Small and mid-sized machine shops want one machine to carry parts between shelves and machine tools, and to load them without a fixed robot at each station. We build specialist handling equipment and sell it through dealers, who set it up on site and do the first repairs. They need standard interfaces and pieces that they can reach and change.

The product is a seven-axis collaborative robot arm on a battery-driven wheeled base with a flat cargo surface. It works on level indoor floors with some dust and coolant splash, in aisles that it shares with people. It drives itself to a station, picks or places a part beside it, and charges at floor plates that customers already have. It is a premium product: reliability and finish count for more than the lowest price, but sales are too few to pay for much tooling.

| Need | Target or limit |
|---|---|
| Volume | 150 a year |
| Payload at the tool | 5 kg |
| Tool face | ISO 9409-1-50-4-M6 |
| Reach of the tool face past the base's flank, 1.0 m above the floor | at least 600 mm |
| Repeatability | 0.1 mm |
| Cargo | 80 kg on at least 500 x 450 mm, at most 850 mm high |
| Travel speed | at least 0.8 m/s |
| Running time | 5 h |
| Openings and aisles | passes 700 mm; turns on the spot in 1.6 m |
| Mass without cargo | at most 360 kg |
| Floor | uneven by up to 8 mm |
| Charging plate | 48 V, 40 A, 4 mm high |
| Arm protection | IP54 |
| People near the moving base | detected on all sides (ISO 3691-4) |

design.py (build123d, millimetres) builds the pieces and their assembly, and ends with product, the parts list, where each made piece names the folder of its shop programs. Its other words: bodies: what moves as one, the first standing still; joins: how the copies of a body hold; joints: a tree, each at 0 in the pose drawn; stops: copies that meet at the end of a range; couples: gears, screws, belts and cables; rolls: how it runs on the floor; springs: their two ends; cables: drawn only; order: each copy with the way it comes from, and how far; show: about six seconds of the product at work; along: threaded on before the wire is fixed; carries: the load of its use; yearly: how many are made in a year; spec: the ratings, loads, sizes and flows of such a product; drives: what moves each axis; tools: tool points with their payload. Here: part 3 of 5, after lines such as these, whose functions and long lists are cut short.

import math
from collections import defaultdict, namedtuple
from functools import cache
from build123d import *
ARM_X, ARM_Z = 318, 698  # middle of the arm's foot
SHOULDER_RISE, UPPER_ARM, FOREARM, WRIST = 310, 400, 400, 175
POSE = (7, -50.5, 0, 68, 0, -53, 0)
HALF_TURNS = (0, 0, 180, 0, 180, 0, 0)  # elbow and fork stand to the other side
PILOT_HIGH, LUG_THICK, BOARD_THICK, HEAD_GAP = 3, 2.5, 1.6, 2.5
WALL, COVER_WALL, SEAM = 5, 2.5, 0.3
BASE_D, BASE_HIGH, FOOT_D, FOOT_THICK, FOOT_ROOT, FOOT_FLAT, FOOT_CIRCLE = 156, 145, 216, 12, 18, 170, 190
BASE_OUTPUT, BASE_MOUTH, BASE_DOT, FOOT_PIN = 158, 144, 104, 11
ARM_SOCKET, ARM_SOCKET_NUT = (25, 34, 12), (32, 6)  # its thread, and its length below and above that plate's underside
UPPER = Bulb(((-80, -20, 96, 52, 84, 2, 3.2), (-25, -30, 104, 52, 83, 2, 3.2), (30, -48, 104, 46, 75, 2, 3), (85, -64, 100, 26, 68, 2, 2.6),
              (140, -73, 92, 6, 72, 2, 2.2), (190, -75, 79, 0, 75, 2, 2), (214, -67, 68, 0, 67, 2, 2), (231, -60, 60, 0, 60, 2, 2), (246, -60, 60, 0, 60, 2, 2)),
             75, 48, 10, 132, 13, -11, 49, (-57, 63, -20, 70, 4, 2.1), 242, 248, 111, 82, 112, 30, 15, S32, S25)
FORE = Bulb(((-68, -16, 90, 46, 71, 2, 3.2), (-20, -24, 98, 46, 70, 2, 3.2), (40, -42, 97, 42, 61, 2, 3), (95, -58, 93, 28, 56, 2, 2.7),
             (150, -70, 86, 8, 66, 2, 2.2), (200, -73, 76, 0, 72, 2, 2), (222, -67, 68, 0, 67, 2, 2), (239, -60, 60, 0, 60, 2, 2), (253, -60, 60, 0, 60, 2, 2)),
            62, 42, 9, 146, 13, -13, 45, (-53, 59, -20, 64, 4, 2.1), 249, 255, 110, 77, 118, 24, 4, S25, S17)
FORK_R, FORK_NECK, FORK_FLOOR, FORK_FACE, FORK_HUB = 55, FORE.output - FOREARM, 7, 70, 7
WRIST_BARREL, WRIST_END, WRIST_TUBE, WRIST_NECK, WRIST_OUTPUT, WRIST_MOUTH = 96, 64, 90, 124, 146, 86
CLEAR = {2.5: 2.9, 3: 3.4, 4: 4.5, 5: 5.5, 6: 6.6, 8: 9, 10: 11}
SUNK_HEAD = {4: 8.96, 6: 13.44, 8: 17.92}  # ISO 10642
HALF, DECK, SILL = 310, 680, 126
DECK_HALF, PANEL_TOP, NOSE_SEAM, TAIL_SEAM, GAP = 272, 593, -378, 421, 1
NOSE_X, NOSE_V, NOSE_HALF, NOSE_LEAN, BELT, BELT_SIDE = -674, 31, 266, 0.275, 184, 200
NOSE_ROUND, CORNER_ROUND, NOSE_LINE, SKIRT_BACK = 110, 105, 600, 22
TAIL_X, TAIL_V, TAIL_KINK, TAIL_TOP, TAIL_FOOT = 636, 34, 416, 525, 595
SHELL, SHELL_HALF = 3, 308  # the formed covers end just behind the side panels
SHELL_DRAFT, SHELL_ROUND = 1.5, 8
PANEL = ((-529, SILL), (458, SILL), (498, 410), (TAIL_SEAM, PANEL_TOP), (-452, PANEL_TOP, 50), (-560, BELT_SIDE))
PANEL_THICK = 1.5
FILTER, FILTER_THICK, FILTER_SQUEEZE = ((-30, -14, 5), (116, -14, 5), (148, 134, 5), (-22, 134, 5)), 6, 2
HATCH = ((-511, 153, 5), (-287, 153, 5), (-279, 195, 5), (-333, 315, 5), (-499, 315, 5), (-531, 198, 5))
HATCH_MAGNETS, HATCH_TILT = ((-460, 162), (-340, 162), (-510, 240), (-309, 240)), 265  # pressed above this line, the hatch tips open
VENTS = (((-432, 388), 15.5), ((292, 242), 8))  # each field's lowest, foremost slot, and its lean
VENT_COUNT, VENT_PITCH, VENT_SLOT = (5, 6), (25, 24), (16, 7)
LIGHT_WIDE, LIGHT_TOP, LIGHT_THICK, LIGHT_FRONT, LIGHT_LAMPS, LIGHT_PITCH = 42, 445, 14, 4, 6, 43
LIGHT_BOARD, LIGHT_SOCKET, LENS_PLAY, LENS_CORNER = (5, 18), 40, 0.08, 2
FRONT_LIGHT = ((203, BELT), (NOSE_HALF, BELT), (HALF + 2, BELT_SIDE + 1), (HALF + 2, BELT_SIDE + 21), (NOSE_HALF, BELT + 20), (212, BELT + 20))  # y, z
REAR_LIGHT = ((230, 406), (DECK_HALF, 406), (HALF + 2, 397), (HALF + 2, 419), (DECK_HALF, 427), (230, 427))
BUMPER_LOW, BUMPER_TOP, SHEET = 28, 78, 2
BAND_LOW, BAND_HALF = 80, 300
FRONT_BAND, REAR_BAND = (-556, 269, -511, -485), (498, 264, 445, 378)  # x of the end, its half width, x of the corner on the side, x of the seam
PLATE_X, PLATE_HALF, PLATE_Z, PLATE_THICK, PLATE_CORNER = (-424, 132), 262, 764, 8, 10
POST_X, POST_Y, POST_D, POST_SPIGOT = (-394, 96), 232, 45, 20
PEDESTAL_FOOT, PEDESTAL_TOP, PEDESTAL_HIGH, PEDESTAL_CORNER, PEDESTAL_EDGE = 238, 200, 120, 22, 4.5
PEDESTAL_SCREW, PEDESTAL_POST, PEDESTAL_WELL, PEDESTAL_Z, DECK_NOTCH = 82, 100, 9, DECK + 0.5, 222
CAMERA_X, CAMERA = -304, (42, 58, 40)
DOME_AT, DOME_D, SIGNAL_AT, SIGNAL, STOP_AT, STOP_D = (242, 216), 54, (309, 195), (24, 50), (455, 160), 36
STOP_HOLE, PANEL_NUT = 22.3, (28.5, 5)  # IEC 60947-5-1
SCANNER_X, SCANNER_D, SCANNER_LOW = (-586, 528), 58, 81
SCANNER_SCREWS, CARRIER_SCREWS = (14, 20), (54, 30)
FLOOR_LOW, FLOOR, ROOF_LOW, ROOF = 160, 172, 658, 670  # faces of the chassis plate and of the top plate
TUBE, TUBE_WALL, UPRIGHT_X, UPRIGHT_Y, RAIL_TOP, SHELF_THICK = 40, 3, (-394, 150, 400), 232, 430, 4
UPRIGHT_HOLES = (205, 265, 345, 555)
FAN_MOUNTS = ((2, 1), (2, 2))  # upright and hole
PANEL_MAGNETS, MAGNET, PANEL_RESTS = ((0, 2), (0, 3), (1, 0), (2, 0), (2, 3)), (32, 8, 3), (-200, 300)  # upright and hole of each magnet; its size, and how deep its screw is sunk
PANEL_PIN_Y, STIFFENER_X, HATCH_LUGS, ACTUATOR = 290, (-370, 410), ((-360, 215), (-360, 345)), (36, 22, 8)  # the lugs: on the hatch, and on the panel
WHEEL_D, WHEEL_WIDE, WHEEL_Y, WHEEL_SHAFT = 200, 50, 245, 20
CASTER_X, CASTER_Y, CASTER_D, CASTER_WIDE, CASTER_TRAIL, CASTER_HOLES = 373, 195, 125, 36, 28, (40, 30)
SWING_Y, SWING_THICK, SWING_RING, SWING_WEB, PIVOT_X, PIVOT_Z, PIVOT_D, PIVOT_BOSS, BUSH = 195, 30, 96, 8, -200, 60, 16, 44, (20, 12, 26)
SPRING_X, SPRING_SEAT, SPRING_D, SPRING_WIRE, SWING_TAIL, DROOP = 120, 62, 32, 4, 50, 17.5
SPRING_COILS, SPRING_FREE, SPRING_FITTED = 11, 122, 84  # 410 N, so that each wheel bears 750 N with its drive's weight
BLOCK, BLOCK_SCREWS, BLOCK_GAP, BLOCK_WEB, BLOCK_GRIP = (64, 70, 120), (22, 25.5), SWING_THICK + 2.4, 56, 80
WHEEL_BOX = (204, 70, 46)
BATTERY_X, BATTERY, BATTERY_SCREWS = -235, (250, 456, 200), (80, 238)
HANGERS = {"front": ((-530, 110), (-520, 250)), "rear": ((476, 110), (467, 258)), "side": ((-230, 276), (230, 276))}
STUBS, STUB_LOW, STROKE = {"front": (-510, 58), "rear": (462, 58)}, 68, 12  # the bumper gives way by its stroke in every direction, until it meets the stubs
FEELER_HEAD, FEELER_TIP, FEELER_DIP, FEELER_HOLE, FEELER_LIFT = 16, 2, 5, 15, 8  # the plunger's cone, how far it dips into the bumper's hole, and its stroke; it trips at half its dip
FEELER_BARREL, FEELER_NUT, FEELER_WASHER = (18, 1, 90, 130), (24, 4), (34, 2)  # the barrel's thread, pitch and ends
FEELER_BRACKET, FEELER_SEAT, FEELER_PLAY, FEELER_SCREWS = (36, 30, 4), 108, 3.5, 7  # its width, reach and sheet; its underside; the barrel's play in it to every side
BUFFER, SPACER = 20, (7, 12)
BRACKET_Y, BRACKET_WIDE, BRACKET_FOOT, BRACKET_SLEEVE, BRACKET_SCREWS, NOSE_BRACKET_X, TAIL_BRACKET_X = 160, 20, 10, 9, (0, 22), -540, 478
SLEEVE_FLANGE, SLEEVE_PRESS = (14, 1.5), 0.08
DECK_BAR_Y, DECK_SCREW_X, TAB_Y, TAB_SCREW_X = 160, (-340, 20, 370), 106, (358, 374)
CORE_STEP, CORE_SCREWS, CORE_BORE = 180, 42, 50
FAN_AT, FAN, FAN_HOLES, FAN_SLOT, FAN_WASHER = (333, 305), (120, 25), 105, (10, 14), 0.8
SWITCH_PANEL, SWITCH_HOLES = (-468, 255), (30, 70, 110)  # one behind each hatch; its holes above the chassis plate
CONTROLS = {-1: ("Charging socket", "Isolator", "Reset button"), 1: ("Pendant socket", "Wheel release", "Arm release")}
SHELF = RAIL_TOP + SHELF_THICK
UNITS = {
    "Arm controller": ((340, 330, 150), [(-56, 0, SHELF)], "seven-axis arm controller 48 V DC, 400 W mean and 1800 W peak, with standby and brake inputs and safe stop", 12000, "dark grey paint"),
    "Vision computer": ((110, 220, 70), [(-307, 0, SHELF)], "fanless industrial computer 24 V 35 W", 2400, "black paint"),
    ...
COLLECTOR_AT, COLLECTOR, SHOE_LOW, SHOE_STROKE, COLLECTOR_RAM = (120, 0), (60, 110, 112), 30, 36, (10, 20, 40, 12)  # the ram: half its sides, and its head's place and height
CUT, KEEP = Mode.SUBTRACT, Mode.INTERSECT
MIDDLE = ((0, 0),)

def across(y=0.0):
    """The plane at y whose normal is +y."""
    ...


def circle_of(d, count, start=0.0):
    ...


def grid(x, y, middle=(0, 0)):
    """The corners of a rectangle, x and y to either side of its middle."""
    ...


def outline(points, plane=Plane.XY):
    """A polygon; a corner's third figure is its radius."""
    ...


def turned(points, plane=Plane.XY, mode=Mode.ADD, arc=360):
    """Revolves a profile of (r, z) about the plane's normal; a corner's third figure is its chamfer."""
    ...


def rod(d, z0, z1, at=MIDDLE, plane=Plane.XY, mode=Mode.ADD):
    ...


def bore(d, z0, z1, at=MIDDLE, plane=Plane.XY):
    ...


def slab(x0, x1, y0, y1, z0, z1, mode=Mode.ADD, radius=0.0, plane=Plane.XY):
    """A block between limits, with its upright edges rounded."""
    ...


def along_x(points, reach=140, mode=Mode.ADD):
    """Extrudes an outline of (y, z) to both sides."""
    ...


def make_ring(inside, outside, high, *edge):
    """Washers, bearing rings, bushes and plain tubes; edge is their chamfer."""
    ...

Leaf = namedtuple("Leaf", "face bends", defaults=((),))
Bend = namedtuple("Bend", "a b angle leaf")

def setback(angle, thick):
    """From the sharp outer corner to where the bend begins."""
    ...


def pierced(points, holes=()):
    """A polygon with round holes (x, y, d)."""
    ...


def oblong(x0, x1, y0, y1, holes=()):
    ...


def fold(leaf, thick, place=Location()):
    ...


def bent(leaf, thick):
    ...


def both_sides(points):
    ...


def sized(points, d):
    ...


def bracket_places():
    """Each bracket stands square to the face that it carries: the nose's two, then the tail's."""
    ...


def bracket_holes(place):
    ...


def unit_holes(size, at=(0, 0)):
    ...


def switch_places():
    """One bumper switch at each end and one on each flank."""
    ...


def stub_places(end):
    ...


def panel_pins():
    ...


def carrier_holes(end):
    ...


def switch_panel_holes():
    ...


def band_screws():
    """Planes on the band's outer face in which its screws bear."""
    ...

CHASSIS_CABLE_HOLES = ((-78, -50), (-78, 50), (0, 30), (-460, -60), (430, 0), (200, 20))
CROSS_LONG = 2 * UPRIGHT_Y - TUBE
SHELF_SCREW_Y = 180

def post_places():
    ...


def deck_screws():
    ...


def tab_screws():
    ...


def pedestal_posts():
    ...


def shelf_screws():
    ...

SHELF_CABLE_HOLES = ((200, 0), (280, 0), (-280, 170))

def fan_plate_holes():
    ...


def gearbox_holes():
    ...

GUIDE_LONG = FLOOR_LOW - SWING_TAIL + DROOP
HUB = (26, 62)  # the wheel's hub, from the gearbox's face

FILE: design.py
def switch_bracket_leaf():
    """A channel on its side, under the chassis plate. Its wide hole lets the driver through, and then lets the switch be centred on the hung bumper."""
    wide, reach, thick = FEELER_BRACKET
    half, back = wide / 2, setback(90, thick)
    edge, high = reach - back, FLOOR_LOW - FEELER_SEAT - 2 * back
    top = Leaf(pierced([(0, 0), (wide, 0), (wide, edge + 9, 4), (0, edge + 9, 4)], sized(grid(FEELER_SCREWS, 0, (half, edge)), CLEAR[4])))
    web = Leaf(oblong(0, wide, 0, high), [Bend((0, high), (wide, high), 90, top)])
    return Leaf(pierced([(-half, -half, 8), (half, -half, 8), (half, edge), (-half, edge)], [(0, 0, FEELER_BARREL[0] + 2 * FEELER_PLAY)]), [Bend((-half, edge), (half, edge), 90, web)])


def make_switch_bracket():
    return bent(switch_bracket_leaf(), FEELER_BRACKET[2])


def make_buffer():
    """Rubber mount with an M6 stud above and an M6 thread below."""
    with BuildPart() as mount:
        rod(BUFFER, -BUFFER, 0)
        rod(6, 0, 10)
        bore(6, -BUFFER, 8 - BUFFER)
    return mount.part


def make_spacer(length):
    return make_ring(*SPACER, length)


# ================================================================ nose, skirt and tail: thermoformed shells between flat facets
def facet(a, b, c):
    """The plane through three points, facing away from the vehicle's middle."""
    normal = (Vector(b) - Vector(a)).cross(Vector(c) - Vector(a))
    return Plane(a, z_dir=normal if normal.dot(Vector(a) - Vector(0, 0, 400)) > 0 else -normal)


def leaning(x, y, z):
    return x + (z - BELT) * NOSE_LEAN, y, z


NOSE_TIP, NOSE_CORNER, PANEL_KINK = (NOSE_X, 0, BELT), (NOSE_X + NOSE_V, NOSE_HALF, BELT), (PANEL[5][0], HALF, BELT_SIDE)
TAIL_TIP, TAIL_CORNER = (TAIL_X, 0, TAIL_KINK), (TAIL_X - TAIL_V, DECK_HALF, TAIL_KINK)
EAVE = facet((0, HALF, PANEL_TOP + GAP), (100, HALF, PANEL_TOP + GAP), (0, DECK_HALF, DECK))
# Top and eave of nose and tail fall away from their seams with the deck.
NOSE_ROOF, NOSE_EAVE, TAIL_ROOF, TAIL_EAVE = (Plane((seam, DECK_HALF, DECK), z_dir=normal + (math.copysign(math.tan(math.radians(SHELL_DRAFT)), seam), 0, 0))
                                              for seam in (NOSE_SEAM, TAIL_SEAM) for normal in (Vector(0, 0, 1), EAVE.z_dir))
NOSE_FACETS = (facet(NOSE_TIP, NOSE_CORNER, leaning(NOSE_X, 0, DECK)), facet(NOSE_CORNER, PANEL_KINK, leaning(*NOSE_CORNER[:2], DECK)))
SKIRT_FACETS = (facet(NOSE_TIP, NOSE_CORNER, (NOSE_X + SKIRT_BACK, 0, SILL)), facet(NOSE_CORNER, PANEL_KINK, (PANEL[0][0], HALF, SILL)))
TAIL_FACETS = (facet(TAIL_TIP, TAIL_CORNER, (TAIL_FOOT, 0, SILL)), facet(TAIL_TIP, TAIL_CORNER, (TAIL_TOP, 0, DECK)),
               *(facet(TAIL_CORNER, (PANEL[2][0], HALF, PANEL[2][1]), (x, HALF, z)) for x, z in (PANEL[1], PANEL[3])))
NOSE_BOX, SKIRT_BOX, TAIL_BOX = (-700, NOSE_SEAM - GAP / 2, BELT, 700), (-700, -500, SILL, BELT_SIDE), (TAIL_SEAM + GAP / 2, 700, SILL, 700)  # x and z


def faceted(box, facets, wall, past, radius=0.0):
    """The left half of a body inside the facets; with a radius, the edge between the first two is rounded."""
    x0, x1, z0, z1 = box
    with BuildPart() as body:
        slab(x0 - past, x1 + past, 0, SHELL_HALF + past, z0 - past, z1 + past)
        for plane in facets:
            split(bisect_by=plane.offset(-wall), keep=Keep.BOTTOM)
        if radius:
            fillet([e for e in body.edges() if all(abs(p.offset(-wall).to_local_coords(e @ 0.5).Z) < 1e-4 for p in facets)], radius - wall)
    return body.part


HULLS = {"nose": (NOSE_BOX, ((NOSE_FACETS[0], NOSE_ROOF, NOSE_ROUND), (NOSE_FACETS[1], NOSE_EAVE, CORNER_ROUND))),
         "skirt": (SKIRT_BOX, ((*SKIRT_FACETS, SHELL_ROUND),)),
         "tail": (TAIL_BOX, [*((*pair, SHELL_ROUND) for pair in (TAIL_FACETS[::2], TAIL_FACETS[1::2], (TAIL_ROOF, TAIL_EAVE), (TAIL_FACETS[1], TAIL_ROOF))), (*TAIL_FACETS[:2], 2 * SHELL_ROUND)])}


def kink(part, edge):
    """The angle between the faces that meet in an edge."""
    first, second = (face.normal_at(edge @ 0.5) for face in part.faces() if edge in face.edges())
    return first.get_angle(second)


@cache
def hull(name, wall=0.0, past=0.0):
    """The solid shape of nose, skirt or tail; with a wall, the room inside it, which runs past the rim."""
    box, creases = HULLS[name]
    with BuildPart() as body:
        add(faceted(box, (), 0, past))
        for k, (*facets, radius) in enumerate(creases, 1):
            add(faceted(box, facets, wall, past + 60 * k, radius), mode=KEEP)
        if name == "nose":
            rim = [e for f in body.faces().filter_by(GeomType.PLANE) if max(map(abs, f.normal_at())) > 0.99999 for e in f.edges()]
            fillet([e for e in body.edges() if e not in rim and kink(body.part, e) > 20], SHELL_ROUND - wall)
        mirror(about=Plane.XZ)
    return body.part


def mirrored(points):
    return [(-y, z) for y, z in points[::-1]]


def nose_hem():
    """The nose's lower edge as (y, z), from left to right, round the corner lights and the light strip."""
    left = [FRONT_LIGHT[3], FRONT_LIGHT[4], FRONT_LIGHT[5], FRONT_LIGHT[0], (LIGHT_WIDE / 2, BELT), (LIGHT_WIDE / 2, LIGHT_TOP)]
    return left + mirrored(left)


def nose_line():
    """The groove across the nose as (x, y) of its floor."""
    x = leaning(NOSE_X, 0, NOSE_LINE)[0] + 1
    return [(x + NOSE_V * DECK_HALF / NOSE_HALF, -DECK_HALF), (x, 0), (x + NOSE_V * DECK_HALF / NOSE_HALF, DECK_HALF)]


def make_nose():
    with BuildPart() as nose:
        add(hull("nose"))
        add(hull("nose", SHELL, 20), mode=CUT)
        along_x([(HALF + 2, SILL), *nose_hem(), (-HALF - 2, SILL)], 700, CUT)
        extrude(outline([*nose_line(), (-700, DECK_HALF), (-700, -DECK_HALF)], Plane.XY.offset(NOSE_LINE - 1)), 2, mode=CUT)
        bore(POST_SPIGOT + 1, DECK - 10, DECK, post_places()[:2])
    return nose.part


def skirt_hem():
    left = [(y, z - SEAM) for y, z in FRONT_LIGHT[2:0:-1]]
    return left + mirrored(left)


def make_skirt():
    with BuildPart() as skirt:
        add(hull("skirt"))
        add(hull("skirt", SHELL, 20), mode=CUT)
        along_x([(HALF + 2, 300), *skirt_hem(), (-HALF - 2, 300)], 700, CUT)
    return skirt.part


def stop_places():
    return [Pos(TAIL_SEAM, y, DECK) * Rot(0, SHELL_DRAFT, 0) * Pos(x - TAIL_SEAM, 0, 0) for x, y in both_sides([STOP_AT])]


def make_tail():
    with BuildPart() as tail:
        add(hull("tail"))
        add(hull("tail", SHELL, 20), mode=CUT)
        along_x(REAR_LIGHT, 700, CUT)
        along_x(mirrored(REAR_LIGHT), 700, CUT)
        for place in stop_places():
            bore(STOP_HOLE, -10, 1, plane=Plane(place))
    return tail.part


def make_corner_light(end, side):
    name, window = ("nose", FRONT_LIGHT) if end == "front" else ("tail", REAR_LIGHT)
    edge = outline(window, Plane.YZ).outer_wire().offset_2d(-LENS_PLAY - LENS_CORNER, Kind.INTERSECTION).offset_2d(LENS_CORNER)
    with BuildPart() as lens:
        add(hull(name))
        add(hull(name, SHELL + 1, 20), mode=CUT)
        extrude(Face(edge), 700, both=True, mode=KEEP)
        if side < 0:
            mirror(about=Plane.XZ, mode=Mode.REPLACE)
    return lens.part


def lamp_place(end, side):
    """On the inner face of a corner light."""
    plane, y, z = (NOSE_FACETS[1], 284, BELT + 17) if end == "front" else (TAIL_FACETS[2], 288, 406.5)
    inner = plane.offset(-SHELL - 1)
    n = inner.z_dir
    x = inner.origin.X - (n.Y * (y - inner.origin.Y) + n.Z * (z - inner.origin.Z)) / n.X
    return Plane((x, side * y, z), x_dir=(n.Y, -side * n.X, 0), z_dir=(-n.X, -side * n.Y, -n.Z)).location


def make_lamp():
    with BuildPart() as lamp:
        slab(-30, 30, -3, 3, 0, 4, radius=1)
    return lamp.part


# The light strip: x runs up the nose, z into the vehicle.
LIGHT_PLACE = Plane(leaning(NOSE_X - 0.5, 0, BELT + 1.5), x_dir=(NOSE_LEAN, 0, 1), z_dir=(1, 0, -NOSE_LEAN)).location
LIGHT_LONG = round((LIGHT_TOP - BELT - 2) * math.hypot(1, NOSE_LEAN))
LIGHT_SCREWS = grid(LIGHT_LONG / 2 - 12, 0, (LIGHT_LONG / 2, 0))


def make_light_strip():
    with BuildPart() as lens:
        slab(0, LIGHT_LONG, LENS_PLAY - LIGHT_WIDE / 2, LIGHT_WIDE / 2 - LENS_PLAY, 0, LIGHT_THICK, radius=4)
        slab(19, LIGHT_LONG - 19, -15, 15, LIGHT_FRONT, LIGHT_THICK, CUT, 6)
        bore(3, LIGHT_THICK - 9, LIGHT_THICK, LIGHT_SCREWS)
    return lens.part


def make_light_board():
    with BuildPart() as board:
        slab(LIGHT_BOARD[0], LIGHT_LONG - LIGHT_BOARD[0], -LIGHT_BOARD[1], LIGHT_BOARD[1], 0, BOARD_THICK)
        bore(3.2, 0, BOARD_THICK, LIGHT_SCREWS)
    return board.part


def bracket_leaf(end):
    """x and y are the bracket's x and z; its edge follows the cover's inner face."""
    place, facets = (bracket_places()[0][1], (NOSE_FACETS[0], SKIRT_FACETS[0])) if end == "front" else (bracket_places()[1][1], TAIL_FACETS[:1])
    top = FLOOR + BRACKET_FOOT
    with BuildSketch() as bracket:
        add(outline([(-140, 140), (-60, 140), (-30, FLOOR), (34, FLOOR), (34, top), (-9, top, 2), (-66, 262), (-140, 262)]))
        for plane in facets:
            split(bisect_by=Plane(Rot(-90, 0, 0) * place.inverse() * plane.offset(-SHELL).location), keep=Keep.BOTTOM)
    return Leaf(bracket.face())


def make_cover_bracket(end):
    """Bonded into nose and skirt, or into the tail, and screwed to the chassis plate."""
    with BuildPart() as bracket:
        extrude(Plane.XZ * bracket_leaf(end).face, BRACKET_WIDE / 2, both=True)
        bore(BRACKET_SLEEVE, FLOOR, FLOOR + BRACKET_FOOT, [(x, 0) for x in BRACKET_SCREWS])
    return bracket.part


def make_bracket_sleeve():
    """Takes the screw from below, and its clamping force off the plastic. Its knurl isn't drawn"""
    hole, shank, flange, top = 3, (BRACKET_SLEEVE + SLEEVE_PRESS) / 2, SLEEVE_FLANGE[0] / 2, BRACKET_FOOT + SLEEVE_FLANGE[1]
    with BuildPart() as sleeve:
        turned([(hole, 0), (shank, 0, 0.4), (shank, BRACKET_FOOT), (flange, BRACKET_FOOT), (flange, top), (hole, top)])
    return sleeve.part


def make_tail_tab(side):
    """Bonded under the tail's top round a stop button, it takes the blow of a hand to the top plate."""
    (x, y), start, step, near = STOP_AT, TAB_SCREW_X[0] - 10, UPRIGHT_X[2] + 2, TAB_Y - 12
    with BuildPart() as tab:
        extrude(outline([(start, near, 3), (x + 27, near, 5), (x + 27, y + 27, 5), (step, y + 27, 5), (step, TAB_Y + 12, 8), (start, TAB_Y + 12, 3)], Plane.XY.offset(ROOF)), DECK - SHELL - ROOF)
        slab(start, TAB_SCREW_X[1] + 8, near, y, ROOF + 4, DECK, CUT)
        split(bisect_by=TAIL_ROOF.offset(-SHELL), keep=Keep.BOTTOM)
        bore(CLEAR[4], ROOF, DECK, [(at, TAB_Y) for at in TAB_SCREW_X])
        bore(PANEL_NUT[0] + 9.5, ROOF, DECK, [STOP_AT])
        if side < 0:
            mirror(about=Plane.XZ, mode=Mode.REPLACE)
    return tab.part


# ================================================================ deck and side panels
def deck_leaf():
    """Notched under the pedestal, so that it comes off while the arm stays."""
    angle = math.degrees(math.acos(EAVE.z_dir.Z))
    x0, x1, y = NOSE_SEAM + GAP / 2, TAIL_SEAM - GAP / 2, DECK_HALF - setback(angle, SHEET)
    eave = Leaf(oblong(0, x1 - x0, 0, math.hypot(HALF - DECK_HALF, DECK - PANEL_TOP - GAP) - setback(angle, SHEET) - 1))
    half = DECK_NOTCH / 2
    edge = [(x0, -y), (x1, -y), (x1, -half), (ARM_X - half, -half, 16), (ARM_X - half, half, 16), (x1, half), (x1, y), (x0, y)]
    holes = [*sized(post_places()[2:], POST_SPIGOT + 1), *sized(deck_screws(), CLEAR[5]), *sized(both_sides([DOME_AT, SIGNAL_AT]), 12.5),
             (CAMERA_X, 0, 14), *sized(grid(0, 20, (CAMERA_X, 0)), CLEAR[4])]
    return Leaf(pierced(edge, holes), [Bend((x0, y), (x1, y), -angle, eave), Bend((x1, -y), (x0, -y), -angle, eave)])


def make_deck():
    return bent(deck_leaf(), SHEET)


def make_deck_bar():
    """Lies between deck and top plate, so that the deck's screws clamp through solid metal."""
    with BuildPart() as bar:
        slab(DECK_SCREW_X[0] - 30, DECK_SCREW_X[2] + 30, -10, 10, ROOF, DECK - SHEET)
        bore(CLEAR[5], ROOF, DECK, [(x, 0) for x in DECK_SCREW_X])
    return bar.part

def panel_leaf():
    """x and y are the vehicle's x and z."""
    with BuildSketch() as panel:
        add(outline(PANEL))
        add(hatch_face(GAP), mode=CUT)
        for (x, z), lean in VENTS:
            with Locations(*[(x + i * VENT_PITCH[0] + j * VENT_PITCH[1] * math.tan(math.radians(lean)), z + j * VENT_PITCH[1]) for i in range(VENT_COUNT[0]) for j in range(VENT_COUNT[1])]):
                SlotOverall(*VENT_SLOT, rotation=90 - lean, mode=CUT)
    return Leaf(panel.face())


def make_side_panel():
    return bent(panel_leaf(), PANEL_THICK)


def hatch_face(grown):
    return Face(outline(HATCH).outer_wire().offset_2d(grown, Kind.INTERSECTION))


def hatch_leaf():
    return Leaf(hatch_face(-GAP / 2))


def make_hatch():
    return bent(hatch_leaf(), PANEL_THICK)


def hatch_frame_leaf():
    """Spot-welded behind the panel; four magnets in it hold the hatch, whose top has room to tip inward."""
    with BuildSketch() as frame:
        add(hatch_face(12))
        add(Face(outline([p[:2] for p in HATCH]).outer_wire().offset_2d(-18, Kind.INTERSECTION)), mode=CUT)
        add(split(hatch_face(2 * GAP), Plane.XZ.offset(-HATCH_TILT), Keep.BOTTOM, Mode.PRIVATE), mode=CUT)
        with Locations(*HATCH_MAGNETS):
            Circle(5.2, mode=CUT)
    return Leaf(frame.face())


def make_hatch_frame():
    return bent(hatch_frame_leaf(), PANEL_THICK)


def angle_leaf(flange, long, leg):
    """A flange that stands off a side panel toward -y, and the leg by which it is spot-welded."""
    back = setback(90, PANEL_THICK)
    return Leaf(flange, [Bend((-long / 2, -back), (long / 2, -back), 90, Leaf(oblong(0, long, 0, leg - back)))])


def rest_leaf():
    """Lies on the chassis plate; its fork takes the pin that places the panel lengthwise."""
    back, pin = setback(90, PANEL_THICK), PANEL_PIN_Y - HALF + PANEL_THICK
    fork = [(-6, -26), (-3.2, -22), (-3.2, pin + 4, 2), (3.2, pin + 4, 2), (3.2, -22), (6, -26)]
    return angle_leaf(outline([(-25, -26), *fork, (25, -26), (25, -back), (-25, -back)]), 50, 23)


def stiffener_leaf():
    long = STIFFENER_X[1] - STIFFENER_X[0]
    return angle_leaf(oblong(-long / 2, long / 2, -15, -setback(90, PANEL_THICK)), long, 18)


def make_panel_stiffener():
    return bent(stiffener_leaf(), PANEL_THICK)


def lug_leaf():
    """Takes one end of the hatch's lanyard."""
    return angle_leaf(oblong(-8, 8, -17, -setback(90, PANEL_THICK), [(0, -11.5, 4)]), 16, 14)


def make_hatch_lug():
    return bent(lug_leaf(), PANEL_THICK)


def make_panel_actuator():
    """Faces the panel switch, so that the drives stop when a side panel is taken off."""
    long, high, thick = ACTUATOR
    with BuildPart() as actuator:
        slab(-long / 2, long / 2, -high / 2, high / 2, 0, thick, radius=3)
    return actuator.part


def make_panel_rest():
    return bent(rest_leaf(), PANEL_THICK)


def make_filter_mat():
    """Self-adhesive, and peeled off when it is changed."""
    with BuildPart() as mat:
        extrude(outline(FILTER), FILTER_THICK)
    return mat.part


def make_pot_magnet():
    (d, high, sunk), hole, head = MAGNET, CLEAR[6] / 2, SUNK_HEAD[6] / 2
    with BuildPart() as magnet:
        turned([(hole, 0), (d / 2, 0), (d / 2, high), (head, high), (head, high - sunk), (hole, high - sunk - head + hole)])
    return magnet.part


def make_disc_magnet():
    with BuildPart() as magnet:
        rod(10, 0, PANEL_THICK)
    return magnet.part


# ================================================================ on the deck
def cargo_leaf():
    return Leaf(outline([(x, y, PLATE_CORNER) for x, y in ((PLATE_X[0], -PLATE_HALF), (PLATE_X[1], -PLATE_HALF), (PLATE_X[1], PLATE_HALF), (PLATE_X[0], PLATE_HALF))]))


def make_cargo_plate():
    with BuildPart() as plate:
        fold(cargo_leaf(), PLATE_THICK)
        with Locations(*[(x, y, PLATE_THICK) for x, y in post_places()]):
            CounterSinkHole(CLEAR[8] / 2, SUNK_HEAD[8] / 2, counter_sink_angle=90)  # ISO 10642 M8
    return plate.part


def make_post():
    with BuildPart() as post:
        turned([(0, ROOF), (POST_SPIGOT / 2, ROOF, 0.5), (POST_SPIGOT / 2, DECK + 0.2), (POST_D / 2, DECK + 0.2, 0.5), (POST_D / 2, PLATE_Z, 0.5), (0, PLATE_Z)])
        bore(10, ROOF, ROOF + 20)
        bore(8, PLATE_Z - 22, PLATE_Z)
    return post.part


WELL_FLOOR = ROOF + PEDESTAL_POST - PEDESTAL_Z


def pedestal_body(wall=0.0):
    """The whole pedestal as a solid; with a wall, the room inside it. z = 0 is its rim."""
    top = PEDESTAL_HIGH - wall
    sides = PEDESTAL_FOOT, PEDESTAL_FOOT + (PEDESTAL_TOP - PEDESTAL_FOOT) * top / PEDESTAL_HIGH
    with BuildPart() as body:
        loft([outline([(x * (side / 2 - wall), y * (side / 2 - wall), PEDESTAL_CORNER - wall) for x, y in ((-1, -1), (1, -1), (1, 1), (-1, 1))], Plane.XY.offset(z))
              for side, z in zip(sides, (0, top))], ruled=True)
        fillet(body.edges().group_by(Axis.Z)[-1], PEDESTAL_EDGE - wall)
        if wall:
            for at in grid(PEDESTAL_SCREW, PEDESTAL_SCREW):
                turned([(0, WELL_FLOOR), (PEDESTAL_WELL / 2 + 2, WELL_FLOOR), (PEDESTAL_WELL / 2 + 2.8, PEDESTAL_HIGH), (0, PEDESTAL_HIGH)], Plane(Vector(at)), CUT)
    return body.part


def make_pedestal_half():
    """Two of these close round the arm's base, and meet in a V seam."""
    with BuildPart() as half:
        add(pedestal_body())
        add(pedestal_body(SHELL), mode=CUT)
        bore(BASE_D + 2, 0, PEDESTAL_HIGH)
        split(bisect_by=across(SEAM))
        for side in (-1, 1):
            foot, top = (Vector(side * (wide / 2 - SHELL), SEAM, z) for wide, z in ((PEDESTAL_FOOT, 0), (PEDESTAL_TOP, PEDESTAL_HIGH)))
            split(bisect_by=Plane(foot, z_dir=(top - foot).cross(Vector(SHELL, side * SEAM, 0))), keep=Keep.TOP)
        for at in grid(PEDESTAL_SCREW, 0, (0, PEDESTAL_SCREW)):
            turned([(0, WELL_FLOOR), (CLEAR[4] / 2, WELL_FLOOR), (CLEAR[4] / 2, WELL_FLOOR + SHELL), (PEDESTAL_WELL / 2, WELL_FLOOR + SHELL),
                    (PEDESTAL_WELL / 2 + 0.6, PEDESTAL_HIGH), (0, PEDESTAL_HIGH)], Plane(Vector(at)), CUT)
    return half.part


def make_camera():
    long, wide, high = CAMERA
    with BuildPart() as camera:
        extrude(outline([(-wide / 2, 0, 3), (wide / 2, 0, 3), (wide / 2 - 2, high, 6), (2 - wide / 2, high, 6)], Plane.YZ.offset(-long / 2)), long)
        fillet(camera.faces().filter_by(Axis.X).edges(), 1.5)
        turned([(0, 2), (17, 2), (17, -2.5), (14.5, -2.5), (14, -1.5), (8, -0.4), (0, 0)], Plane((-long / 2, 0, high / 2), z_dir=(-1, 0, 0)), CUT)
        with Locations((long / 2 - 9, 0, high / 2)):  # the seam of its back cover
            Box(0.8, wide + 2, high + 2, mode=CUT)
            Box(0.8, wide - 7, high - 7)
        bore(4, 0, 8, grid(0, 20))
    return camera.part


def make_antenna():
    with BuildPart() as dome:
        with Locations((0, 0, 5)):
            Sphere(DOME_D / 2)
        slab(-40, 40, -40, 40, -40, 9, CUT)
        rod(36, 0, 9)
        rod(12, -10, 0)
    return dome.part


def make_signal_unit():
    side, high = SIGNAL
    with BuildPart() as unit:
        slab(-side / 2, side / 2, -side / 2, side / 2, 0, high, radius=3)
        rod(12, -10, 0)
    return unit.part


def make_nut(m, flats, high):
    with BuildPart() as nut:
        with BuildSketch():
            RegularPolygon(flats / 2, 6, major_radius=False)
            Circle(m / 2, mode=CUT)
        extrude(amount=high)
    return nut.part


def make_panel_body(collar):
    """A control or socket for a hole of 22.3, with its collar in front of the panel."""
    with BuildPart() as body:
        turned([(0, -45), (11, -45, 1), (11, 0), (14.5, 0), (14.5, collar, 1), (0, collar)])
    return body.part


def make_stop_head():
    with BuildPart() as head:
        turned([(0, 10), (9, 10), (9, 17), (STOP_D / 2, 18), (STOP_D / 2, 22), (STOP_D / 2 - 6, 25), (0, 26)])
    return head.part


def make_isolator():
    with BuildPart() as switch:
        add(make_panel_body(8))
        slab(-18, 18, -4, 4, 8, 26, radius=3)
    return switch.part


def make_scanner():
    """Hangs head down, within the bumper's stroke; x points away from the vehicle."""
    r = SCANNER_D / 2
    with BuildPart() as scanner:
        extrude(outline([(-r, -r, 4), (r, -r, 20), (r, r, 20), (-r, r, 4)], Plane.XY.offset(SILL + 4)), FLOOR - SILL - 4)
        turned([(0, SCANNER_LOW), (r - 2, SCANNER_LOW, 1.5), (r - 2, SCANNER_LOW + 18), (r - 6, SCANNER_LOW + 18), (r, SILL - 2), (r, SILL + 4), (0, SILL + 4)])
        bore(4, FLOOR - 8, FLOOR, grid(*SCANNER_SCREWS))
    return scanner.part


# ================================================================ electrical units
def make_unit(size):
    """A case with a foot at each end, and ribs on the larger ones."""
    long, wide, high = size
    with BuildPart() as unit:
        slab(-long / 2, long / 2, -wide / 2, wide / 2, 0, high, radius=4)
        slab(-long / 2 - 12, long / 2 + 12, -wide / 2, wide / 2, 0, 3, radius=4)
        if long > 100:
            with Locations((0, 0, high)), GridLocations(1, 14, 1, int(wide / 14) - 1):
                Box(long - 30, 6, 8, mode=CUT)
        bore(CLEAR[4], 0, 3, unit_holes(size))
    return unit.part


def make_battery():
    long, wide, high = BATTERY
    with BuildPart() as battery:
        slab(-long / 2, long / 2, -wide / 2, wide / 2, 0, high)
        chamfer(battery.edges().filter_by(Axis.Y), 4)
        slab(-long / 2 + 20, long / 2 - 20, -BATTERY_SCREWS[1] - 10, BATTERY_SCREWS[1] + 10, 0, 4, radius=5)
        for side in (-1, 1):
            slab(-55, 55, side * wide / 2, side * (wide / 2 + 30), high - 60, high - 48, radius=0)
            slab(-45, 45, side * wide / 2, side * (wide / 2 + 22), high - 60, high - 48, CUT)
        slab(long / 2, long / 2 + 24, -50, -10, 60, 84)
        bore(CLEAR[6], 0, 4, grid(*BATTERY_SCREWS))
    return battery.part


def make_collector():
    """Its actuator lowers the shoes on to a charging plate 4 mm thick on the floor, and lifts them above the bumper's edge; it hangs, so z points down."""
    x, y, top, head = COLLECTOR_RAM
    with BuildPart() as collector:
        add(make_unit(COLLECTOR))
        slab(-x - 0.1, x + 0.1, -y - 0.1, y + 0.1, top, COLLECTOR[2], CUT)
        slab(-x - 5.1, x + 5.1, -y - 5.1, y + 5.1, top, top + head + SHOE_STROKE, CUT)
    return collector.part


def make_collector_shoes():
    """The ram with its two sprung shoes, lifted."""
    (x, y, top, head), (long, wide, high), tip = COLLECTOR_RAM, COLLECTOR, FLOOR_LOW - SHOE_LOW
    with BuildPart() as shoes:
        slab(-x - 5, x + 5, -y - 5, y + 5, top, top + head)
        slab(-x, x, -y, y, top, high + 2)
        slab(-long / 2, long / 2, -wide / 2 + 8, wide / 2 - 8, high + 2, tip - 8, radius=4)
        for middle in (-28, 28):
            slab(-22, 22, middle - 12, middle + 12, tip - 8, tip, radius=4)
        chamfer(shoes.edges().group_by(Axis.Z)[-1], 2)
    return shoes.part


def make_bumper_switch():
    """Its conical plunger dips into a hole in the bumper's top. A push of 4 from any side trips it; it then rides on the sheet for the rest of the stroke.
    Two nuts set its height by 5 either way. z = 0 is the floor."""
    (d, _, low, high), tip, cone = FEELER_BARREL, BUMPER_TOP - FEELER_DIP, (FEELER_HEAD - FEELER_TIP) / 2
    with BuildPart() as switch:
        turned([(0, tip), (FEELER_TIP / 2, tip), (FEELER_HEAD / 2, tip + cone), (FEELER_HEAD / 2, low - FEELER_LIFT), (5, low - FEELER_LIFT), (5, low),
                (d / 2, low, 0.5), (d / 2, high, 0.5), (0, high)])
    return switch.part


def make_fan():
    side, deep = FAN
    with BuildPart() as fan:
        slab(-side / 2, side / 2, -side / 2, side / 2, 0, deep, radius=6)
        bore(side - 5, 0, deep)
        rod(44, 0, deep - 2)
        with PolarLocations(39, 4, 45), Locations((0, 0, 1.5)):
            Box(42, 4, 3)
        with PolarLocations(38, 7), Locations(Location((0, 0, 14), (35, 0, 0))):
            Box(35, 24, 1.5)
        bore(CLEAR[4], 0, deep, grid(FAN_HOLES / 2, FAN_HOLES / 2))
    return fan.part


def make_arm_socket():
    """Round connector with an M25 x 1.5 thread, for power, standby, brake feed and bus; z points to its plug."""
    thread, front, back = ARM_SOCKET
    with BuildPart() as socket:
        turned([(0, -back), (thread / 2, -back, 0.5), (thread / 2, 0), (16, 0), (16, 4), (11.5, 4), (11.5, front, 1), (0, front)])
    return socket.part


# ================================================================ where each copy stands, what joins it, and when it goes in
AT, BODIES, JOINS, JOINTS, COUPLES, DRIVES, SCREWS = defaultdict(list), defaultdict(list, vehicle=[]), [], [], [], [], {}
UP, DOWN, FLIP = (0, 0, 1), (0, 0, -1), Rot(180, 0, 0)
NORMS = {"Cap": "ISO4762", "Button": "ISO7380", "Flat": "ISO10642", "Set": "ISO4026"}


def put(piece, place=Location(), body="vehicle"):
    AT[piece].append(place.location if isinstance(place, Plane) else place)
    BODIES[body].append(f"{piece}-{len(AT[piece])}")
    return BODIES[body][-1]


def point(place, *xyz):
    return [round(v, 4) for v in (place * Pos(*xyz)).position]


def way(place, *xyz):
    return [round(v, 7) for v in (place * Pos(*(xyz or UP))).position - place.position]


def step(copies, direction, travel):
    return {"put": [copies] if isinstance(copies, str) else copies, "from": list(direction), "travel": travel}


def group(name, steps, direction, travel):
    return [{"group": name, "steps": steps}, step("@" + name, direction, travel)]


def screws(kind, m, length, place, holes=MIDDLE, body="vehicle", travel=None, path=None, locked=False):
    """Screws whose heads bear in the place's plane, and the step that drives them."""
    name, place = f"{kind} screw M{m}x{length}" + ", thread lock" * locked, place.location if isinstance(place, Plane) else place
    SCREWS[name] = f"{NORMS[kind]} M{m}x{length}"
    copies = [put(name, place * Pos(x, y, 0), body) for x, y in holes]
    return {"put": copies, "path": path} if path else step(copies, way(place), travel or length + 2)


def level(z):
    return Pos(0, 0, z)


def under(z, holes):
    """Place and holes of screws that go in from below."""
    return level(z) * FLIP, [(x, -y) for x, y in holes]


def join(how, first, *others):
    JOINS.extend([first, other, how] for other in others)


def hinge(name, on, moves, place, limits=None, **more):
    JOINTS.append({"name": name, "type": "hinge", "on": on, "moves": moves, "at": point(place, 0, 0, 0), "axis": way(place), **({"range": limits} if limits else {}), **more})


# ---------------------------------------------------------------- frame
def frame_steps():
    plate, top = put("Chassis plate"), put("Top plate")
    tray = put("Battery tray", Pos(BATTERY_X, 0, FLOOR))
    boxes = [put("Wheel box", Pos(x, y, FLOOR + WHEEL_BOX[2] - SHEET)) for x, y in grid(0, WHEEL_Y)]
    stubs, pins = [put("Bumper stop", Pos(x, y, STUB_LOW)) for end in STUBS for x, y in stub_places(end)], [put("Dowel 6x24", Pos(x, y, FLOOR_LOW)) for x, y in panel_pins()]
    posts = {(k, side): put("Upright", Pos(x, side * UPRIGHT_Y, FLOOR) * Rot(0, 0, 90 - 90 * side)) for k, x in enumerate(UPRIGHT_X) for side in (-1, 1)}
    steps = [{"put": [plate]}, step(stubs, DOWN, 40), step([tray, *boxes], UP, 40), step(list(posts.values()), UP, 40)]
    join("weld", plate, tray, *boxes, *stubs, *posts.values())
    join("press", plate, *pins)
    for z in (RAIL_TOP, ROOF_LOW):
        tubes = [put("Cross tube", Pos(x, CROSS_LONG / 2, z - TUBE / 2) * Rot(90, 0, 0)) for x in UPRIGHT_X]
        for k, tube in enumerate(tubes):
            join("weld", tube, posts[k, -1], posts[k, 1])
        steps.append(step(tubes, UP, ROOF - z + TUBE))
        if z == RAIL_TOP:
            seats = [(tube, Pos(x, side * SHELF_SCREW_Y, z)) for tube, x in zip(tubes, UPRIGHT_X) for side in SIDES]
    join("weld", top, *posts.values(), *tubes)
    for bay, name in enumerate(("Long rail", "Short rail")):
        for side in (-1, 1):
            rail = put(name, Plane((UPRIGHT_X[bay] + TUBE / 2, side * UPRIGHT_Y, RAIL_TOP - TUBE / 2), x_dir=(0, -1, 0), z_dir=(1, 0, 0)))
            join("weld", rail, posts[bay, side], posts[bay + 1, side])
            steps.append(step(rail, (0, side, 0), 100))
    steps.append(step(top, UP, 20))
    seats += [(post, outward(side, UPRIGHT_Y + TUBE / 2) * Pos(UPRIGHT_X[k], -side * UPRIGHT_HOLES[j])) for (k, side), post in posts.items() for n, j in PANEL_MAGNETS + FAN_MOUNTS if n == k]
    for tube, place in seats:
        steps.append(step(put("Rivet nut", place), way(place), 20))
        join("crimp", tube, *steps[-1]["put"])
    return steps + [step(pins, UP, 20), grommet_step("Chassis grommet", plate, CHASSIS_CABLE_HOLES, FLOOR)]


def grommet_step(name, plate, holes, z):
    bushings = [put(name, Pos(x, y, z)) for x, y in holes]
    join("snap", plate, *bushings)
    return step(bushings, UP, 20)


# ---------------------------------------------------------------- running gear
SIDES = {-1: "right", 1: "left"}
STOPS, SPRINGS, WHEELS = [], [], []


def gearbox_place(side):
    return Plane((0, side * (SWING_Y + SWING_THICK / 2 - SWING_WEB), WHEEL_D / 2), x_dir=(1, 0, 0), z_dir=(0, side, 0)).location


def drive_steps(side):
    name, out, inward = SIDES[side], (0, side, 0), (0, -side, 0)
    swing, turning, y, face = f"{name} swing arm", f"{name} wheel", side * SWING_Y, gearbox_place(side)
    pivot = Plane((PIVOT_X, y, PIVOT_Z), x_dir=(0, 0, 1), z_dir=out).location
    arm, block = put(f"Swing arm {name}", Pos(0, y, WHEEL_D / 2), swing), put("Pivot block", Pos(PIVOT_X, y, PIVOT_Z))
    bushes = [put("Pivot bush", pivot * turn * level(SWING_THICK / 2), swing) for turn in (Location(), FLIP)]
    case, shaft, wheel = put("Gear motor", face, swing), put("Gear motor shaft", face, turning), put("Drive wheel", face, turning)
    join("press", arm, *bushes)
    unit = [{"put": [arm]}, step(bushes[0], out, 15), step(bushes[1], inward, 15), step([case, shaft], inward, 80),
            screws("Cap", 6, 16, face * level(SWING_WEB), gearbox_holes(), swing, locked=True), step(wheel, out, 50),
            step(put("Stop washer", face * level(HUB[1]), turning), out, 20), screws("Cap", 6, 16, face * level(HUB[1] + 3), body=turning, locked=True), step(block, UP, 110),
            step(put("Pivot pin", pivot * level(-BLOCK[1] / 2)), inward, 80), step(put("Pivot clip", pivot * level(BLOCK[1] / 2 + 0.4)), DOWN, 25)]
    guide, spring = put("Spring guide", Pos(SPRING_X, y, FLOOR_LOW)), put("Wheel spring", Pos(SPRING_X, y, SPRING_SEAT))
    nut, washer = put("Spring nut", Pos(SPRING_X, y, SPRING_SEAT + SPRING_FITTED)), put("Stop washer", Pos(SPRING_X, y, FLOOR_LOW - GUIDE_LONG - 3))
    lever, lean = math.hypot(PIVOT_X, WHEEL_D / 2 - PIVOT_Z), math.atan2(WHEEL_D / 2 - PIVOT_Z, -PIVOT_X)
    rise, fall = math.degrees(math.asin((FLOOR_LOW - SWING_RING / 2 - PIVOT_Z) / lever) - lean), math.degrees(math.atan(DROOP / (SPRING_X + 15 - PIVOT_X)))
    hinge(f"{name} suspension", "vehicle", swing, Pos(PIVOT_X, y, PIVOT_Z) * Rot(90, 0, 0), [-round(fall, 2), round(rise - 0.01, 2)])
    STOPS.extend([{"joint": f"{name} suspension", "at": JOINTS[-1]["range"][0], "between": [arm, washer]}, {"joint": f"{name} suspension", "at": JOINTS[-1]["range"][1], "between": [arm, "Chassis plate-1"]}])
    hinge(f"{name} wheel", swing, turning, Pos(0, side * WHEEL_Y, WHEEL_D / 2) * Rot(90, 0, 0))
    DRIVES.append({"joint": f"{name} wheel", "by": [case, shaft], "rated": 34, "peak": 100, "speed": 573, "brake": True})
    SPRINGS.append({"copy": spring, "from": ["vehicle", [SPRING_X, y, SPRING_SEAT + SPRING_FITTED]], "to": [swing, [SPRING_X, y, SPRING_SEAT]]})
    WHEELS.append([f"{name} wheel", wheel])
    return [step(guide, DOWN, 40), screws("Button", 8, 25, level(FLOOR), [(SPRING_X, y)], locked=True), step(nut, DOWN, 130), step(spring, DOWN, 140),
            *group(f"{name} drive", unit, DOWN, 200),
            screws("Cap", 8, 90, *under(FLOOR_LOW - BLOCK_GRIP, grid(*BLOCK_SCREWS, (PIVOT_X, y))), travel=135, locked=True), step(washer, DOWN, 20),
            screws("Button", 6, 12, *under(FLOOR_LOW - GUIDE_LONG - 3, [(SPRING_X, y)]), locked=True)]


def caster_steps(x, y):
    name = f"{'front' if x < 0 else 'rear'} {SIDES[1 if y > 0 else -1]} caster"
    fork = Pos(x, y, 0) * Rot(0, 0, 180 * (x < 0))
    axle = Pos(x + math.copysign(CASTER_TRAIL, x), y, CASTER_D / 2) * Rot(90, 0, 0)
    parts = [put("Caster plate", Pos(x, y, 0)), put("Caster fork", fork, name + " fork"), put("Caster wheel", axle, name + " wheel")]
    hinge(name + " swivel", "vehicle", name + " fork", fork * level(FLOOR_LOW - 18))
    hinge(name, name + " fork", name + " wheel", axle)
    WHEELS.append([name, parts[2]])
    return [step(parts, DOWN, 60), screws("Cap", 8, 16, *under(FLOOR_LOW - 6, grid(*CASTER_HOLES, (x, y))), locked=True)]


# ---------------------------------------------------------------- electrics in the body
def unit_steps(face):
    steps = []
    for name, (size, places, *_) in UNITS.items():
        for x, y, z in places:
            if z == face:
                out = (-1, 0, 0) if x < BATTERY_X else (1, 0, 0) if face == FLOOR else (0, 1 if y > 0 else -1, 0)
                path = [[0, 0, 85 if face == FLOOR else 12], [600 * v for v in out]]
                steps += [{"put": [put(name, Pos(x, y, z))], "path": path}, screws("Cap", 4, 8, level(z + 3), unit_holes(size, (x, y)), path=path if face == FLOOR else None)]
    return steps


def panel_part(name, place, thick):
    """A part for a hole of 22.3, and its nut behind the panel."""
    return [step(put(name, place), way(place), 50), step(put("Panel nut", place * level(-thick - PANEL_NUT[1])), way(place, 0, 0, -1), 45)]


def switch_panel_place(side):
    return Pos(SWITCH_PANEL[0], side * SWITCH_PANEL[1], FLOOR) * Rot(0, 0, 90 + 90 * side)


def scanner_place(end):
    return Pos(SCANNER_X[end], 0, 0) * Rot(0, 0, 180 * (1 - end))


def fan_place(side):
    """The fan plate's inner face; z points out of the vehicle."""
    return outward(side, HALF - PANEL_THICK - FILTER_THICK + FILTER_SQUEEZE - SHELF_THICK) * Pos(FAN_AT[0], -side * FAN_AT[1])


def upright_sheet(y, thick):
    """Places a flat piece that is drawn in the vehicle's x and z, with its outer face at y."""
    return Pos(0, y + thick * (y < 0), 0) * Rot(90, 0, 0)


def outward(side, y):
    """Place of screws that go in from the side; a hole is (x, -side * z)."""
    return Plane((0, side * y, 0), x_dir=(1, 0, 0), z_dir=(0, side, 0)).location


def collector_steps():
    place = Pos(*COLLECTOR_AT, FLOOR_LOW) * FLIP
    parts = [put("Charging collector", place), put("Charging shoes", place, "shoes")]
    JOINTS.append({"name": "collector", "type": "slide", "on": "vehicle", "moves": "shoes", "at": point(place, 0, 0, 0), "axis": list(DOWN), "range": [0, SHOE_STROKE]})
    STOPS.extend({"joint": "collector", "at": at, "between": parts} for at in (0, SHOE_STROKE))
    DRIVES.append({"joint": "collector", "by": parts, "rated": 100, "peak": 150, "speed": 15})
    return [step(parts, DOWN, 150), screws("Cap", 4, 8, *under(FLOOR_LOW - 3, unit_holes(COLLECTOR, COLLECTOR_AT)))]


def electric_steps():
    steps = unit_steps(FLOOR) + collector_steps()
    shelf = put("Shelf", level(RAIL_TOP))
    steps += [{"put": [shelf], "path": [[0, 0, 2], [-900, 0, 0]]}, screws("Button", 6, 20, level(SHELF), shelf_screws()), grommet_step("Shelf grommet", shelf, SHELF_CABLE_HOLES, SHELF), *unit_steps(SHELF)]
    for side, names in CONTROLS.items():
        place = switch_panel_place(side)
        controls = [s for name, z in zip(names, SWITCH_HOLES) for s in panel_part(name, place * level(z) * Rot(90, 0, 0), SHEET)]
        steps += group(f"{SIDES[side]} switch panel", [{"put": [put("Switch panel", place)]}, *controls], UP, 60)
    steps.append(screws("Button", 6, 12, level(FLOOR + SHEET), switch_panel_holes()))
    for end in (0, 1):
        place = scanner_place(end)
        unit = [{"put": [put("Scanner carrier", place * level(FLOOR))]}, step(put("Laser scanner", place), DOWN, 20), screws("Cap", 4, 10, place * level(FLOOR + SHELF_THICK), grid(*SCANNER_SCREWS))]
        steps += [*group(f"scanner {end + 1}", unit, UP, 110), screws("Button", 6, 12, level(FLOOR + SHELF_THICK), carrier_holes(end))]
    for side in (-1, 1):
        out, y, plate, behind, corners = (0, side, 0), UPRIGHT_Y + TUBE / 2, fan_place(side), fan_place(side) * FLIP, grid(FAN_HOLES / 2, FAN_HOLES / 2)
        holes, mounts = ([(UPRIGHT_X[k], -side * UPRIGHT_HOLES[j]) for k, j in places] for places in (PANEL_MAGNETS, FAN_MOUNTS))
        unit = [{"put": [put("Fan plate", plate)]}, step(put("Fan", behind), way(behind), 20),
                step([put("Fan washer", behind * Pos(*p, FAN[1])) for p in corners], way(behind), 10), screws("Cap", 4, 30, behind * level(FAN[1] + FAN_WASHER), corners)]
        steps += [step([put("Magnet spacer", outward(side, y) * Pos(*p)) for p in holes + mounts], out, 60),
                  *group(f"{SIDES[side]} fan", unit, out, 60), screws("Flat", 6, 70, plate * level(SHELF_THICK), fan_plate_holes()),
                  step([put("Pot magnet", outward(side, y + MAGNET_SPACER) * Pos(*p)) for p in holes], out, 20), screws("Flat", 6, 70, outward(side, HALF - PANEL_THICK - MAGNET[2]), holes)]
    return steps


MAGNET_SPACER, HANGER_SPACER = HALF - PANEL_THICK - MAGNET[1] - UPRIGHT_Y - TUBE / 2, FLOOR_LOW - BUFFER - BUMPER_TOP


def band_steps():
    steps = [step(put("Band front", Plane((FRONT_BAND[0], 0, BAND_LOW), x_dir=(0, 1, 0), z_dir=(1, 0, 0))), (-1, 0, 0), 90),
             step(put("Band rear", Plane((REAR_BAND[0], 0, BAND_LOW), x_dir=(0, -1, 0), z_dir=(-1, 0, 0))), (1, 0, 0), 140)]
    steps += [step(put("Band side", upright_sheet(side * BAND_HALF, SHEET)), (0, side, 0), 20) for side in (-1, 1)]
    return steps + [screws("Button", 5, 10, plane) for plane in band_screws()]


def bumper_steps():
    holes = both_sides([p for places in HANGERS.values() for p in places])
    steps = [step([put("Bumper buffer", Pos(x, y, FLOOR_LOW)) for x, y in holes], DOWN, 170)]
    for place in switch_places():
        seat, (washer, nut), thick = place * level(FEELER_SEAT - FLOOR_LOW), (FEELER_WASHER[1], FEELER_NUT[1]), FEELER_BRACKET[2]
        unit = [{"put": [put("Bumper switch", place * level(-FLOOR_LOW))]}, step(put("Switch nut", seat * level(-washer - nut)), UP, 35), step(put("Switch washer", seat * level(-washer)), UP, 30)]
        inward = 1 if (place.inverse() * Pos()).position.X > 0 else -1
        over = [[0, 0, FEELER_BARREL[3] - FEELER_SEAT - thick + 1], way(place, inward * 38, 0, 0), [0, 0, -FLOOR_LOW]]
        steps += [step(put("Switch bracket", seat), DOWN, 170), screws("Cap", 4, 10, place * level(-thick) * FLIP, grid(FEELER_SCREWS, 0), travel=65, locked=True),
                  *group(f"bumper switch {len(AT['Bumper switch'])}", unit, DOWN, 140),
                  {"put": [put("Switch washer", seat * level(thick))], "path": over}, {"put": [put("Switch nut", seat * level(thick + washer))], "path": over}]
    steps.append(step([put("Bumper spacer", Pos(x, y, BUMPER_TOP)) for x, y in holes], DOWN, 150))
    front, rear, *sides = (put(name, level(BUMPER_TOP - SHEET)) for name in ("Bumper front", "Bumper rear", "Bumper right", "Bumper left"))
    for end in (front, rear):
        join("weld", end, *sides)
    return steps + [*group("bumper", [{"put": [front]}, step(sides, (1, 0, 0), 20), step(rear, (1, 0, 0), 20)], DOWN, 90), screws("Cap", 6, 70, *under(BUMPER_TOP - SHEET, holes), locked=True)]


# ---------------------------------------------------------------- covers
LIGHT_BOARD_PLACE = LIGHT_PLACE * level(LIGHT_THICK + BOARD_THICK) * FLIP


def corner_light_steps(end, shell):
    steps = []
    for side, name in SIDES.items():
        lens, lamp = put(f"Corner light {end} {name}"), put("Corner lamp", lamp_place(end, side))
        join("glue", lens, shell, lamp)
        steps += [step(lens, (-1 if end == "front" else 1, 0, 0), 150), step(lamp, way(lamp_place(end, side)), 20)]
    return steps


def sleeve_step(brackets, places):
    sleeves = [[put("Bracket sleeve", place * Pos(x, 0, FLOOR)) for x in BRACKET_SCREWS] for place in places]
    for bracket, pair in zip(brackets, sleeves):
        join("press", bracket, *pair)
    return step(sum(sleeves, []), UP, 15)


def bracket_screws(places):
    return screws("Cap", 6, 20, *under(FLOOR_LOW, [p for place in places for p in bracket_holes(place)]), travel=160)


def end_cover_steps():
    (front, rear), nose, skirt, tail = bracket_places(), put("Nose"), put("Skirt"), put("Tail")
    strip, brackets = put("Light strip", LIGHT_PLACE), [put("Nose bracket", p) for p in front]
    join("glue", nose, strip, *brackets)
    join("glue", skirt, *brackets)
    unit = [{"put": [nose]}, *corner_light_steps("front", nose), step(brackets, (1, 0, 0), 60), sleeve_step(brackets, front), step(skirt, (-1, 0, 0), 150), step(strip, way(LIGHT_PLACE, 0, 0, -1), 30),
            step(put("Light board", LIGHT_BOARD_PLACE), way(LIGHT_PLACE), 20), screws("Cap", 3, 8, LIGHT_PLACE * level(LIGHT_THICK + BOARD_THICK), LIGHT_SCREWS)]
    steps = [{"group": "nose", "steps": unit}, {"put": ["@nose"], "path": [[0, 0, 1], [-300, 0, 0]]}, bracket_screws(front)]
    brackets, tabs = [put("Tail bracket", p) for p in rear], [put(f"Tail tab {name}") for name in SIDES.values()]
    join("glue", tail, *brackets, *tabs)
    unit = [{"put": [tail]}, *corner_light_steps("rear", tail), step(brackets, (-1, 0, 0), 60), sleeve_step(brackets, rear), step(tabs, DOWN, 20)]
    for place in stop_places():
        body, nut = panel_part("Stop button", place, SHELL)
        body["put"].append(put("Stop button head", place))
        unit += [body, nut]
    return steps + [{"group": "tail", "steps": unit}, {"put": ["@tail"], "path": [[0, 0, 1], [300, 0, 0]]},
                    bracket_screws(rear), screws("Button", 4, 12, level(ROOF + 4), tab_screws())]


def deck_steps():
    unit = [{"put": [put("Deck", level(DECK - SHEET))]}, step(put("Camera", Pos(CAMERA_X, 0, DECK)), UP, 20), screws("Cap", 4, 8, *under(DECK - SHEET, grid(0, 20, (CAMERA_X, 0))))]
    for name, at in (("Antenna", DOME_AT), ("Signal unit", SIGNAL_AT)):
        unit += [step([put(name, Pos(x, y, DECK)) for x, y in both_sides([at])], UP, 20), step([put("Antenna nut", Pos(x, y, DECK - SHEET - 6)) for x, y in both_sides([at])], DOWN, 15)]
    core, foot = put("Pedestal core", Pos(ARM_X, 0, ROOF)), Pos(ARM_X, 0, ARM_Z)
    dowels = [put(name, foot * Pos(x, y, FOOT_PIN - 24)) for name, (x, y) in zip(("Dowel 6x24", "Diamond pin"), circle_of(FOOT_CIRCLE, 2, 90))]
    join("press", core, dowels[0])
    join("glue", core, dowels[1])
    return [step([put("Deck bar", Pos(0, side * DECK_BAR_Y, 0)) for side in (-1, 1)], UP, 30), *group("deck", unit, UP, 120), screws("Button", 5, 20, level(DECK), deck_screws()),
            step(core, UP, 30), screws("Cap", 10, 30, foot * level(-11), grid(CORE_SCREWS, CORE_SCREWS), travel=45), step(dowels, UP, 20),
            step([put("Pedestal standoff", Pos(x, y, ROOF)) for x, y in pedestal_posts()], UP, 20)]


def closing_steps():
    halves = [Pos(ARM_X, 0, PEDESTAL_Z) * Rot(0, 0, 90 - 90 * side) for side in (-1, 1)]
    steps = [{"put": [put("Pedestal half", p)], "path": [[0, 0, 4], way(p, 0, 60, 0), [0, 0, 51], way(p, 0, 200, 0)]} for p in halves]
    steps += [screws("Cap", 4, 8, level(ROOF + PEDESTAL_POST + SHELL), pedestal_posts(), travel=40),
              screws("Set", 10, 25, level(ROOF + 14), post_places()), step([put("Post", Pos(x, y, 0)) for x, y in post_places()], UP, 30),
              step(put("Cargo plate", level(PLATE_Z)), UP, 20), screws("Flat", 8, 25, level(PLATE_Z + PLATE_THICK), post_places()),
              step(put("Battery", Pos(BATTERY_X, 0, FLOOR + SHEET)), (0, -1, 0), 600),
              *(screws("Button", 6, 16, level(FLOOR + SHEET + 4), grid(BATTERY_SCREWS[0], 0, (BATTERY_X, side * BATTERY_SCREWS[1])), path=[[0, 0, 45], [0, 150 * side, 0]]) for side in SIDES)]
    for side, name in SIDES.items():
        out, inward, inner = (0, side, 0), (0, -side, 0), side * (HALF - PANEL_THICK)
        panel, frame, hatch = put("Side panel", upright_sheet(side * HALF, PANEL_THICK)), put("Hatch frame", upright_sheet(inner, PANEL_THICK)), put("Hatch", upright_sheet(side * HALF, PANEL_THICK))
        turn = Rot(0, 0, 90 - 90 * side)
        rests, lugs = [put("Panel rest", Pos(x, inner, FLOOR) * turn) for x in PANEL_RESTS], [put("Hatch lug", Pos(x, inner, z) * turn) for x, z in HATCH_LUGS]
        stiffener = put("Panel stiffener", Pos(sum(STIFFENER_X) / 2, inner, PANEL_TOP - 2) * turn * Rot(0, 180, 0))
        actuator = put("Panel actuator", upright_sheet(inner, ACTUATOR[2]) * Pos(UNITS["Panel switch"][1][0][0], FLOOR + 14))
        magnets = [put("Hatch magnet", upright_sheet(inner, PANEL_THICK) * Pos(*p)) for p in HATCH_MAGNETS]
        mats = [put("Filter mat", upright_sheet(inner, FILTER_THICK) * Pos(*at)) for at, _ in VENTS]
        join("weld", panel, frame, *rests, stiffener, lugs[1])
        join("weld", hatch, lugs[0])
        join("glue", frame, *magnets)
        join("glue", panel, *mats, actuator)
        join("magnet", hatch, *magnets)
        join("magnet", panel, *(f"Pot magnet-{k + 1 + len(PANEL_MAGNETS) * (side > 0)}" for k in range(len(PANEL_MAGNETS))))
        steps += [*group(f"{name} panel", [{"put": [panel]}, step([frame, *rests, stiffener, lugs[1]], inward, 20), step(magnets, inward, 10), step([*mats, actuator], inward, 20)], out, 60),
                  *group(f"{name} hatch", [{"put": [hatch]}, step(lugs[0], inward, 20)], out, 40)]
    return steps


# ---------------------------------------------------------------- arm
LINKS = ("vehicle", "shoulder", "upper arm", "elbow", "forearm", "fork", "wrist", "tool")
LINK_AT = [Pos(ARM_X, 0, ARM_Z)]
for k, rise in enumerate((SHOULDER_RISE, 0, UPPER_ARM, 0, FOREARM, 0, WRIST_OUTPUT)):
    LINK_AT.append(LINK_AT[k] * level(rise) * (Rot(0, POSE[k], 0) if k % 2 else Rot(0, 0, POSE[k] + HALF_TURNS[k])))

# Each joint's output face, on the link that houses it and on the link that it moves.
PITCH_FACES = {1: UPPER.face, 3: FORE.face, 5: FORK_FACE}
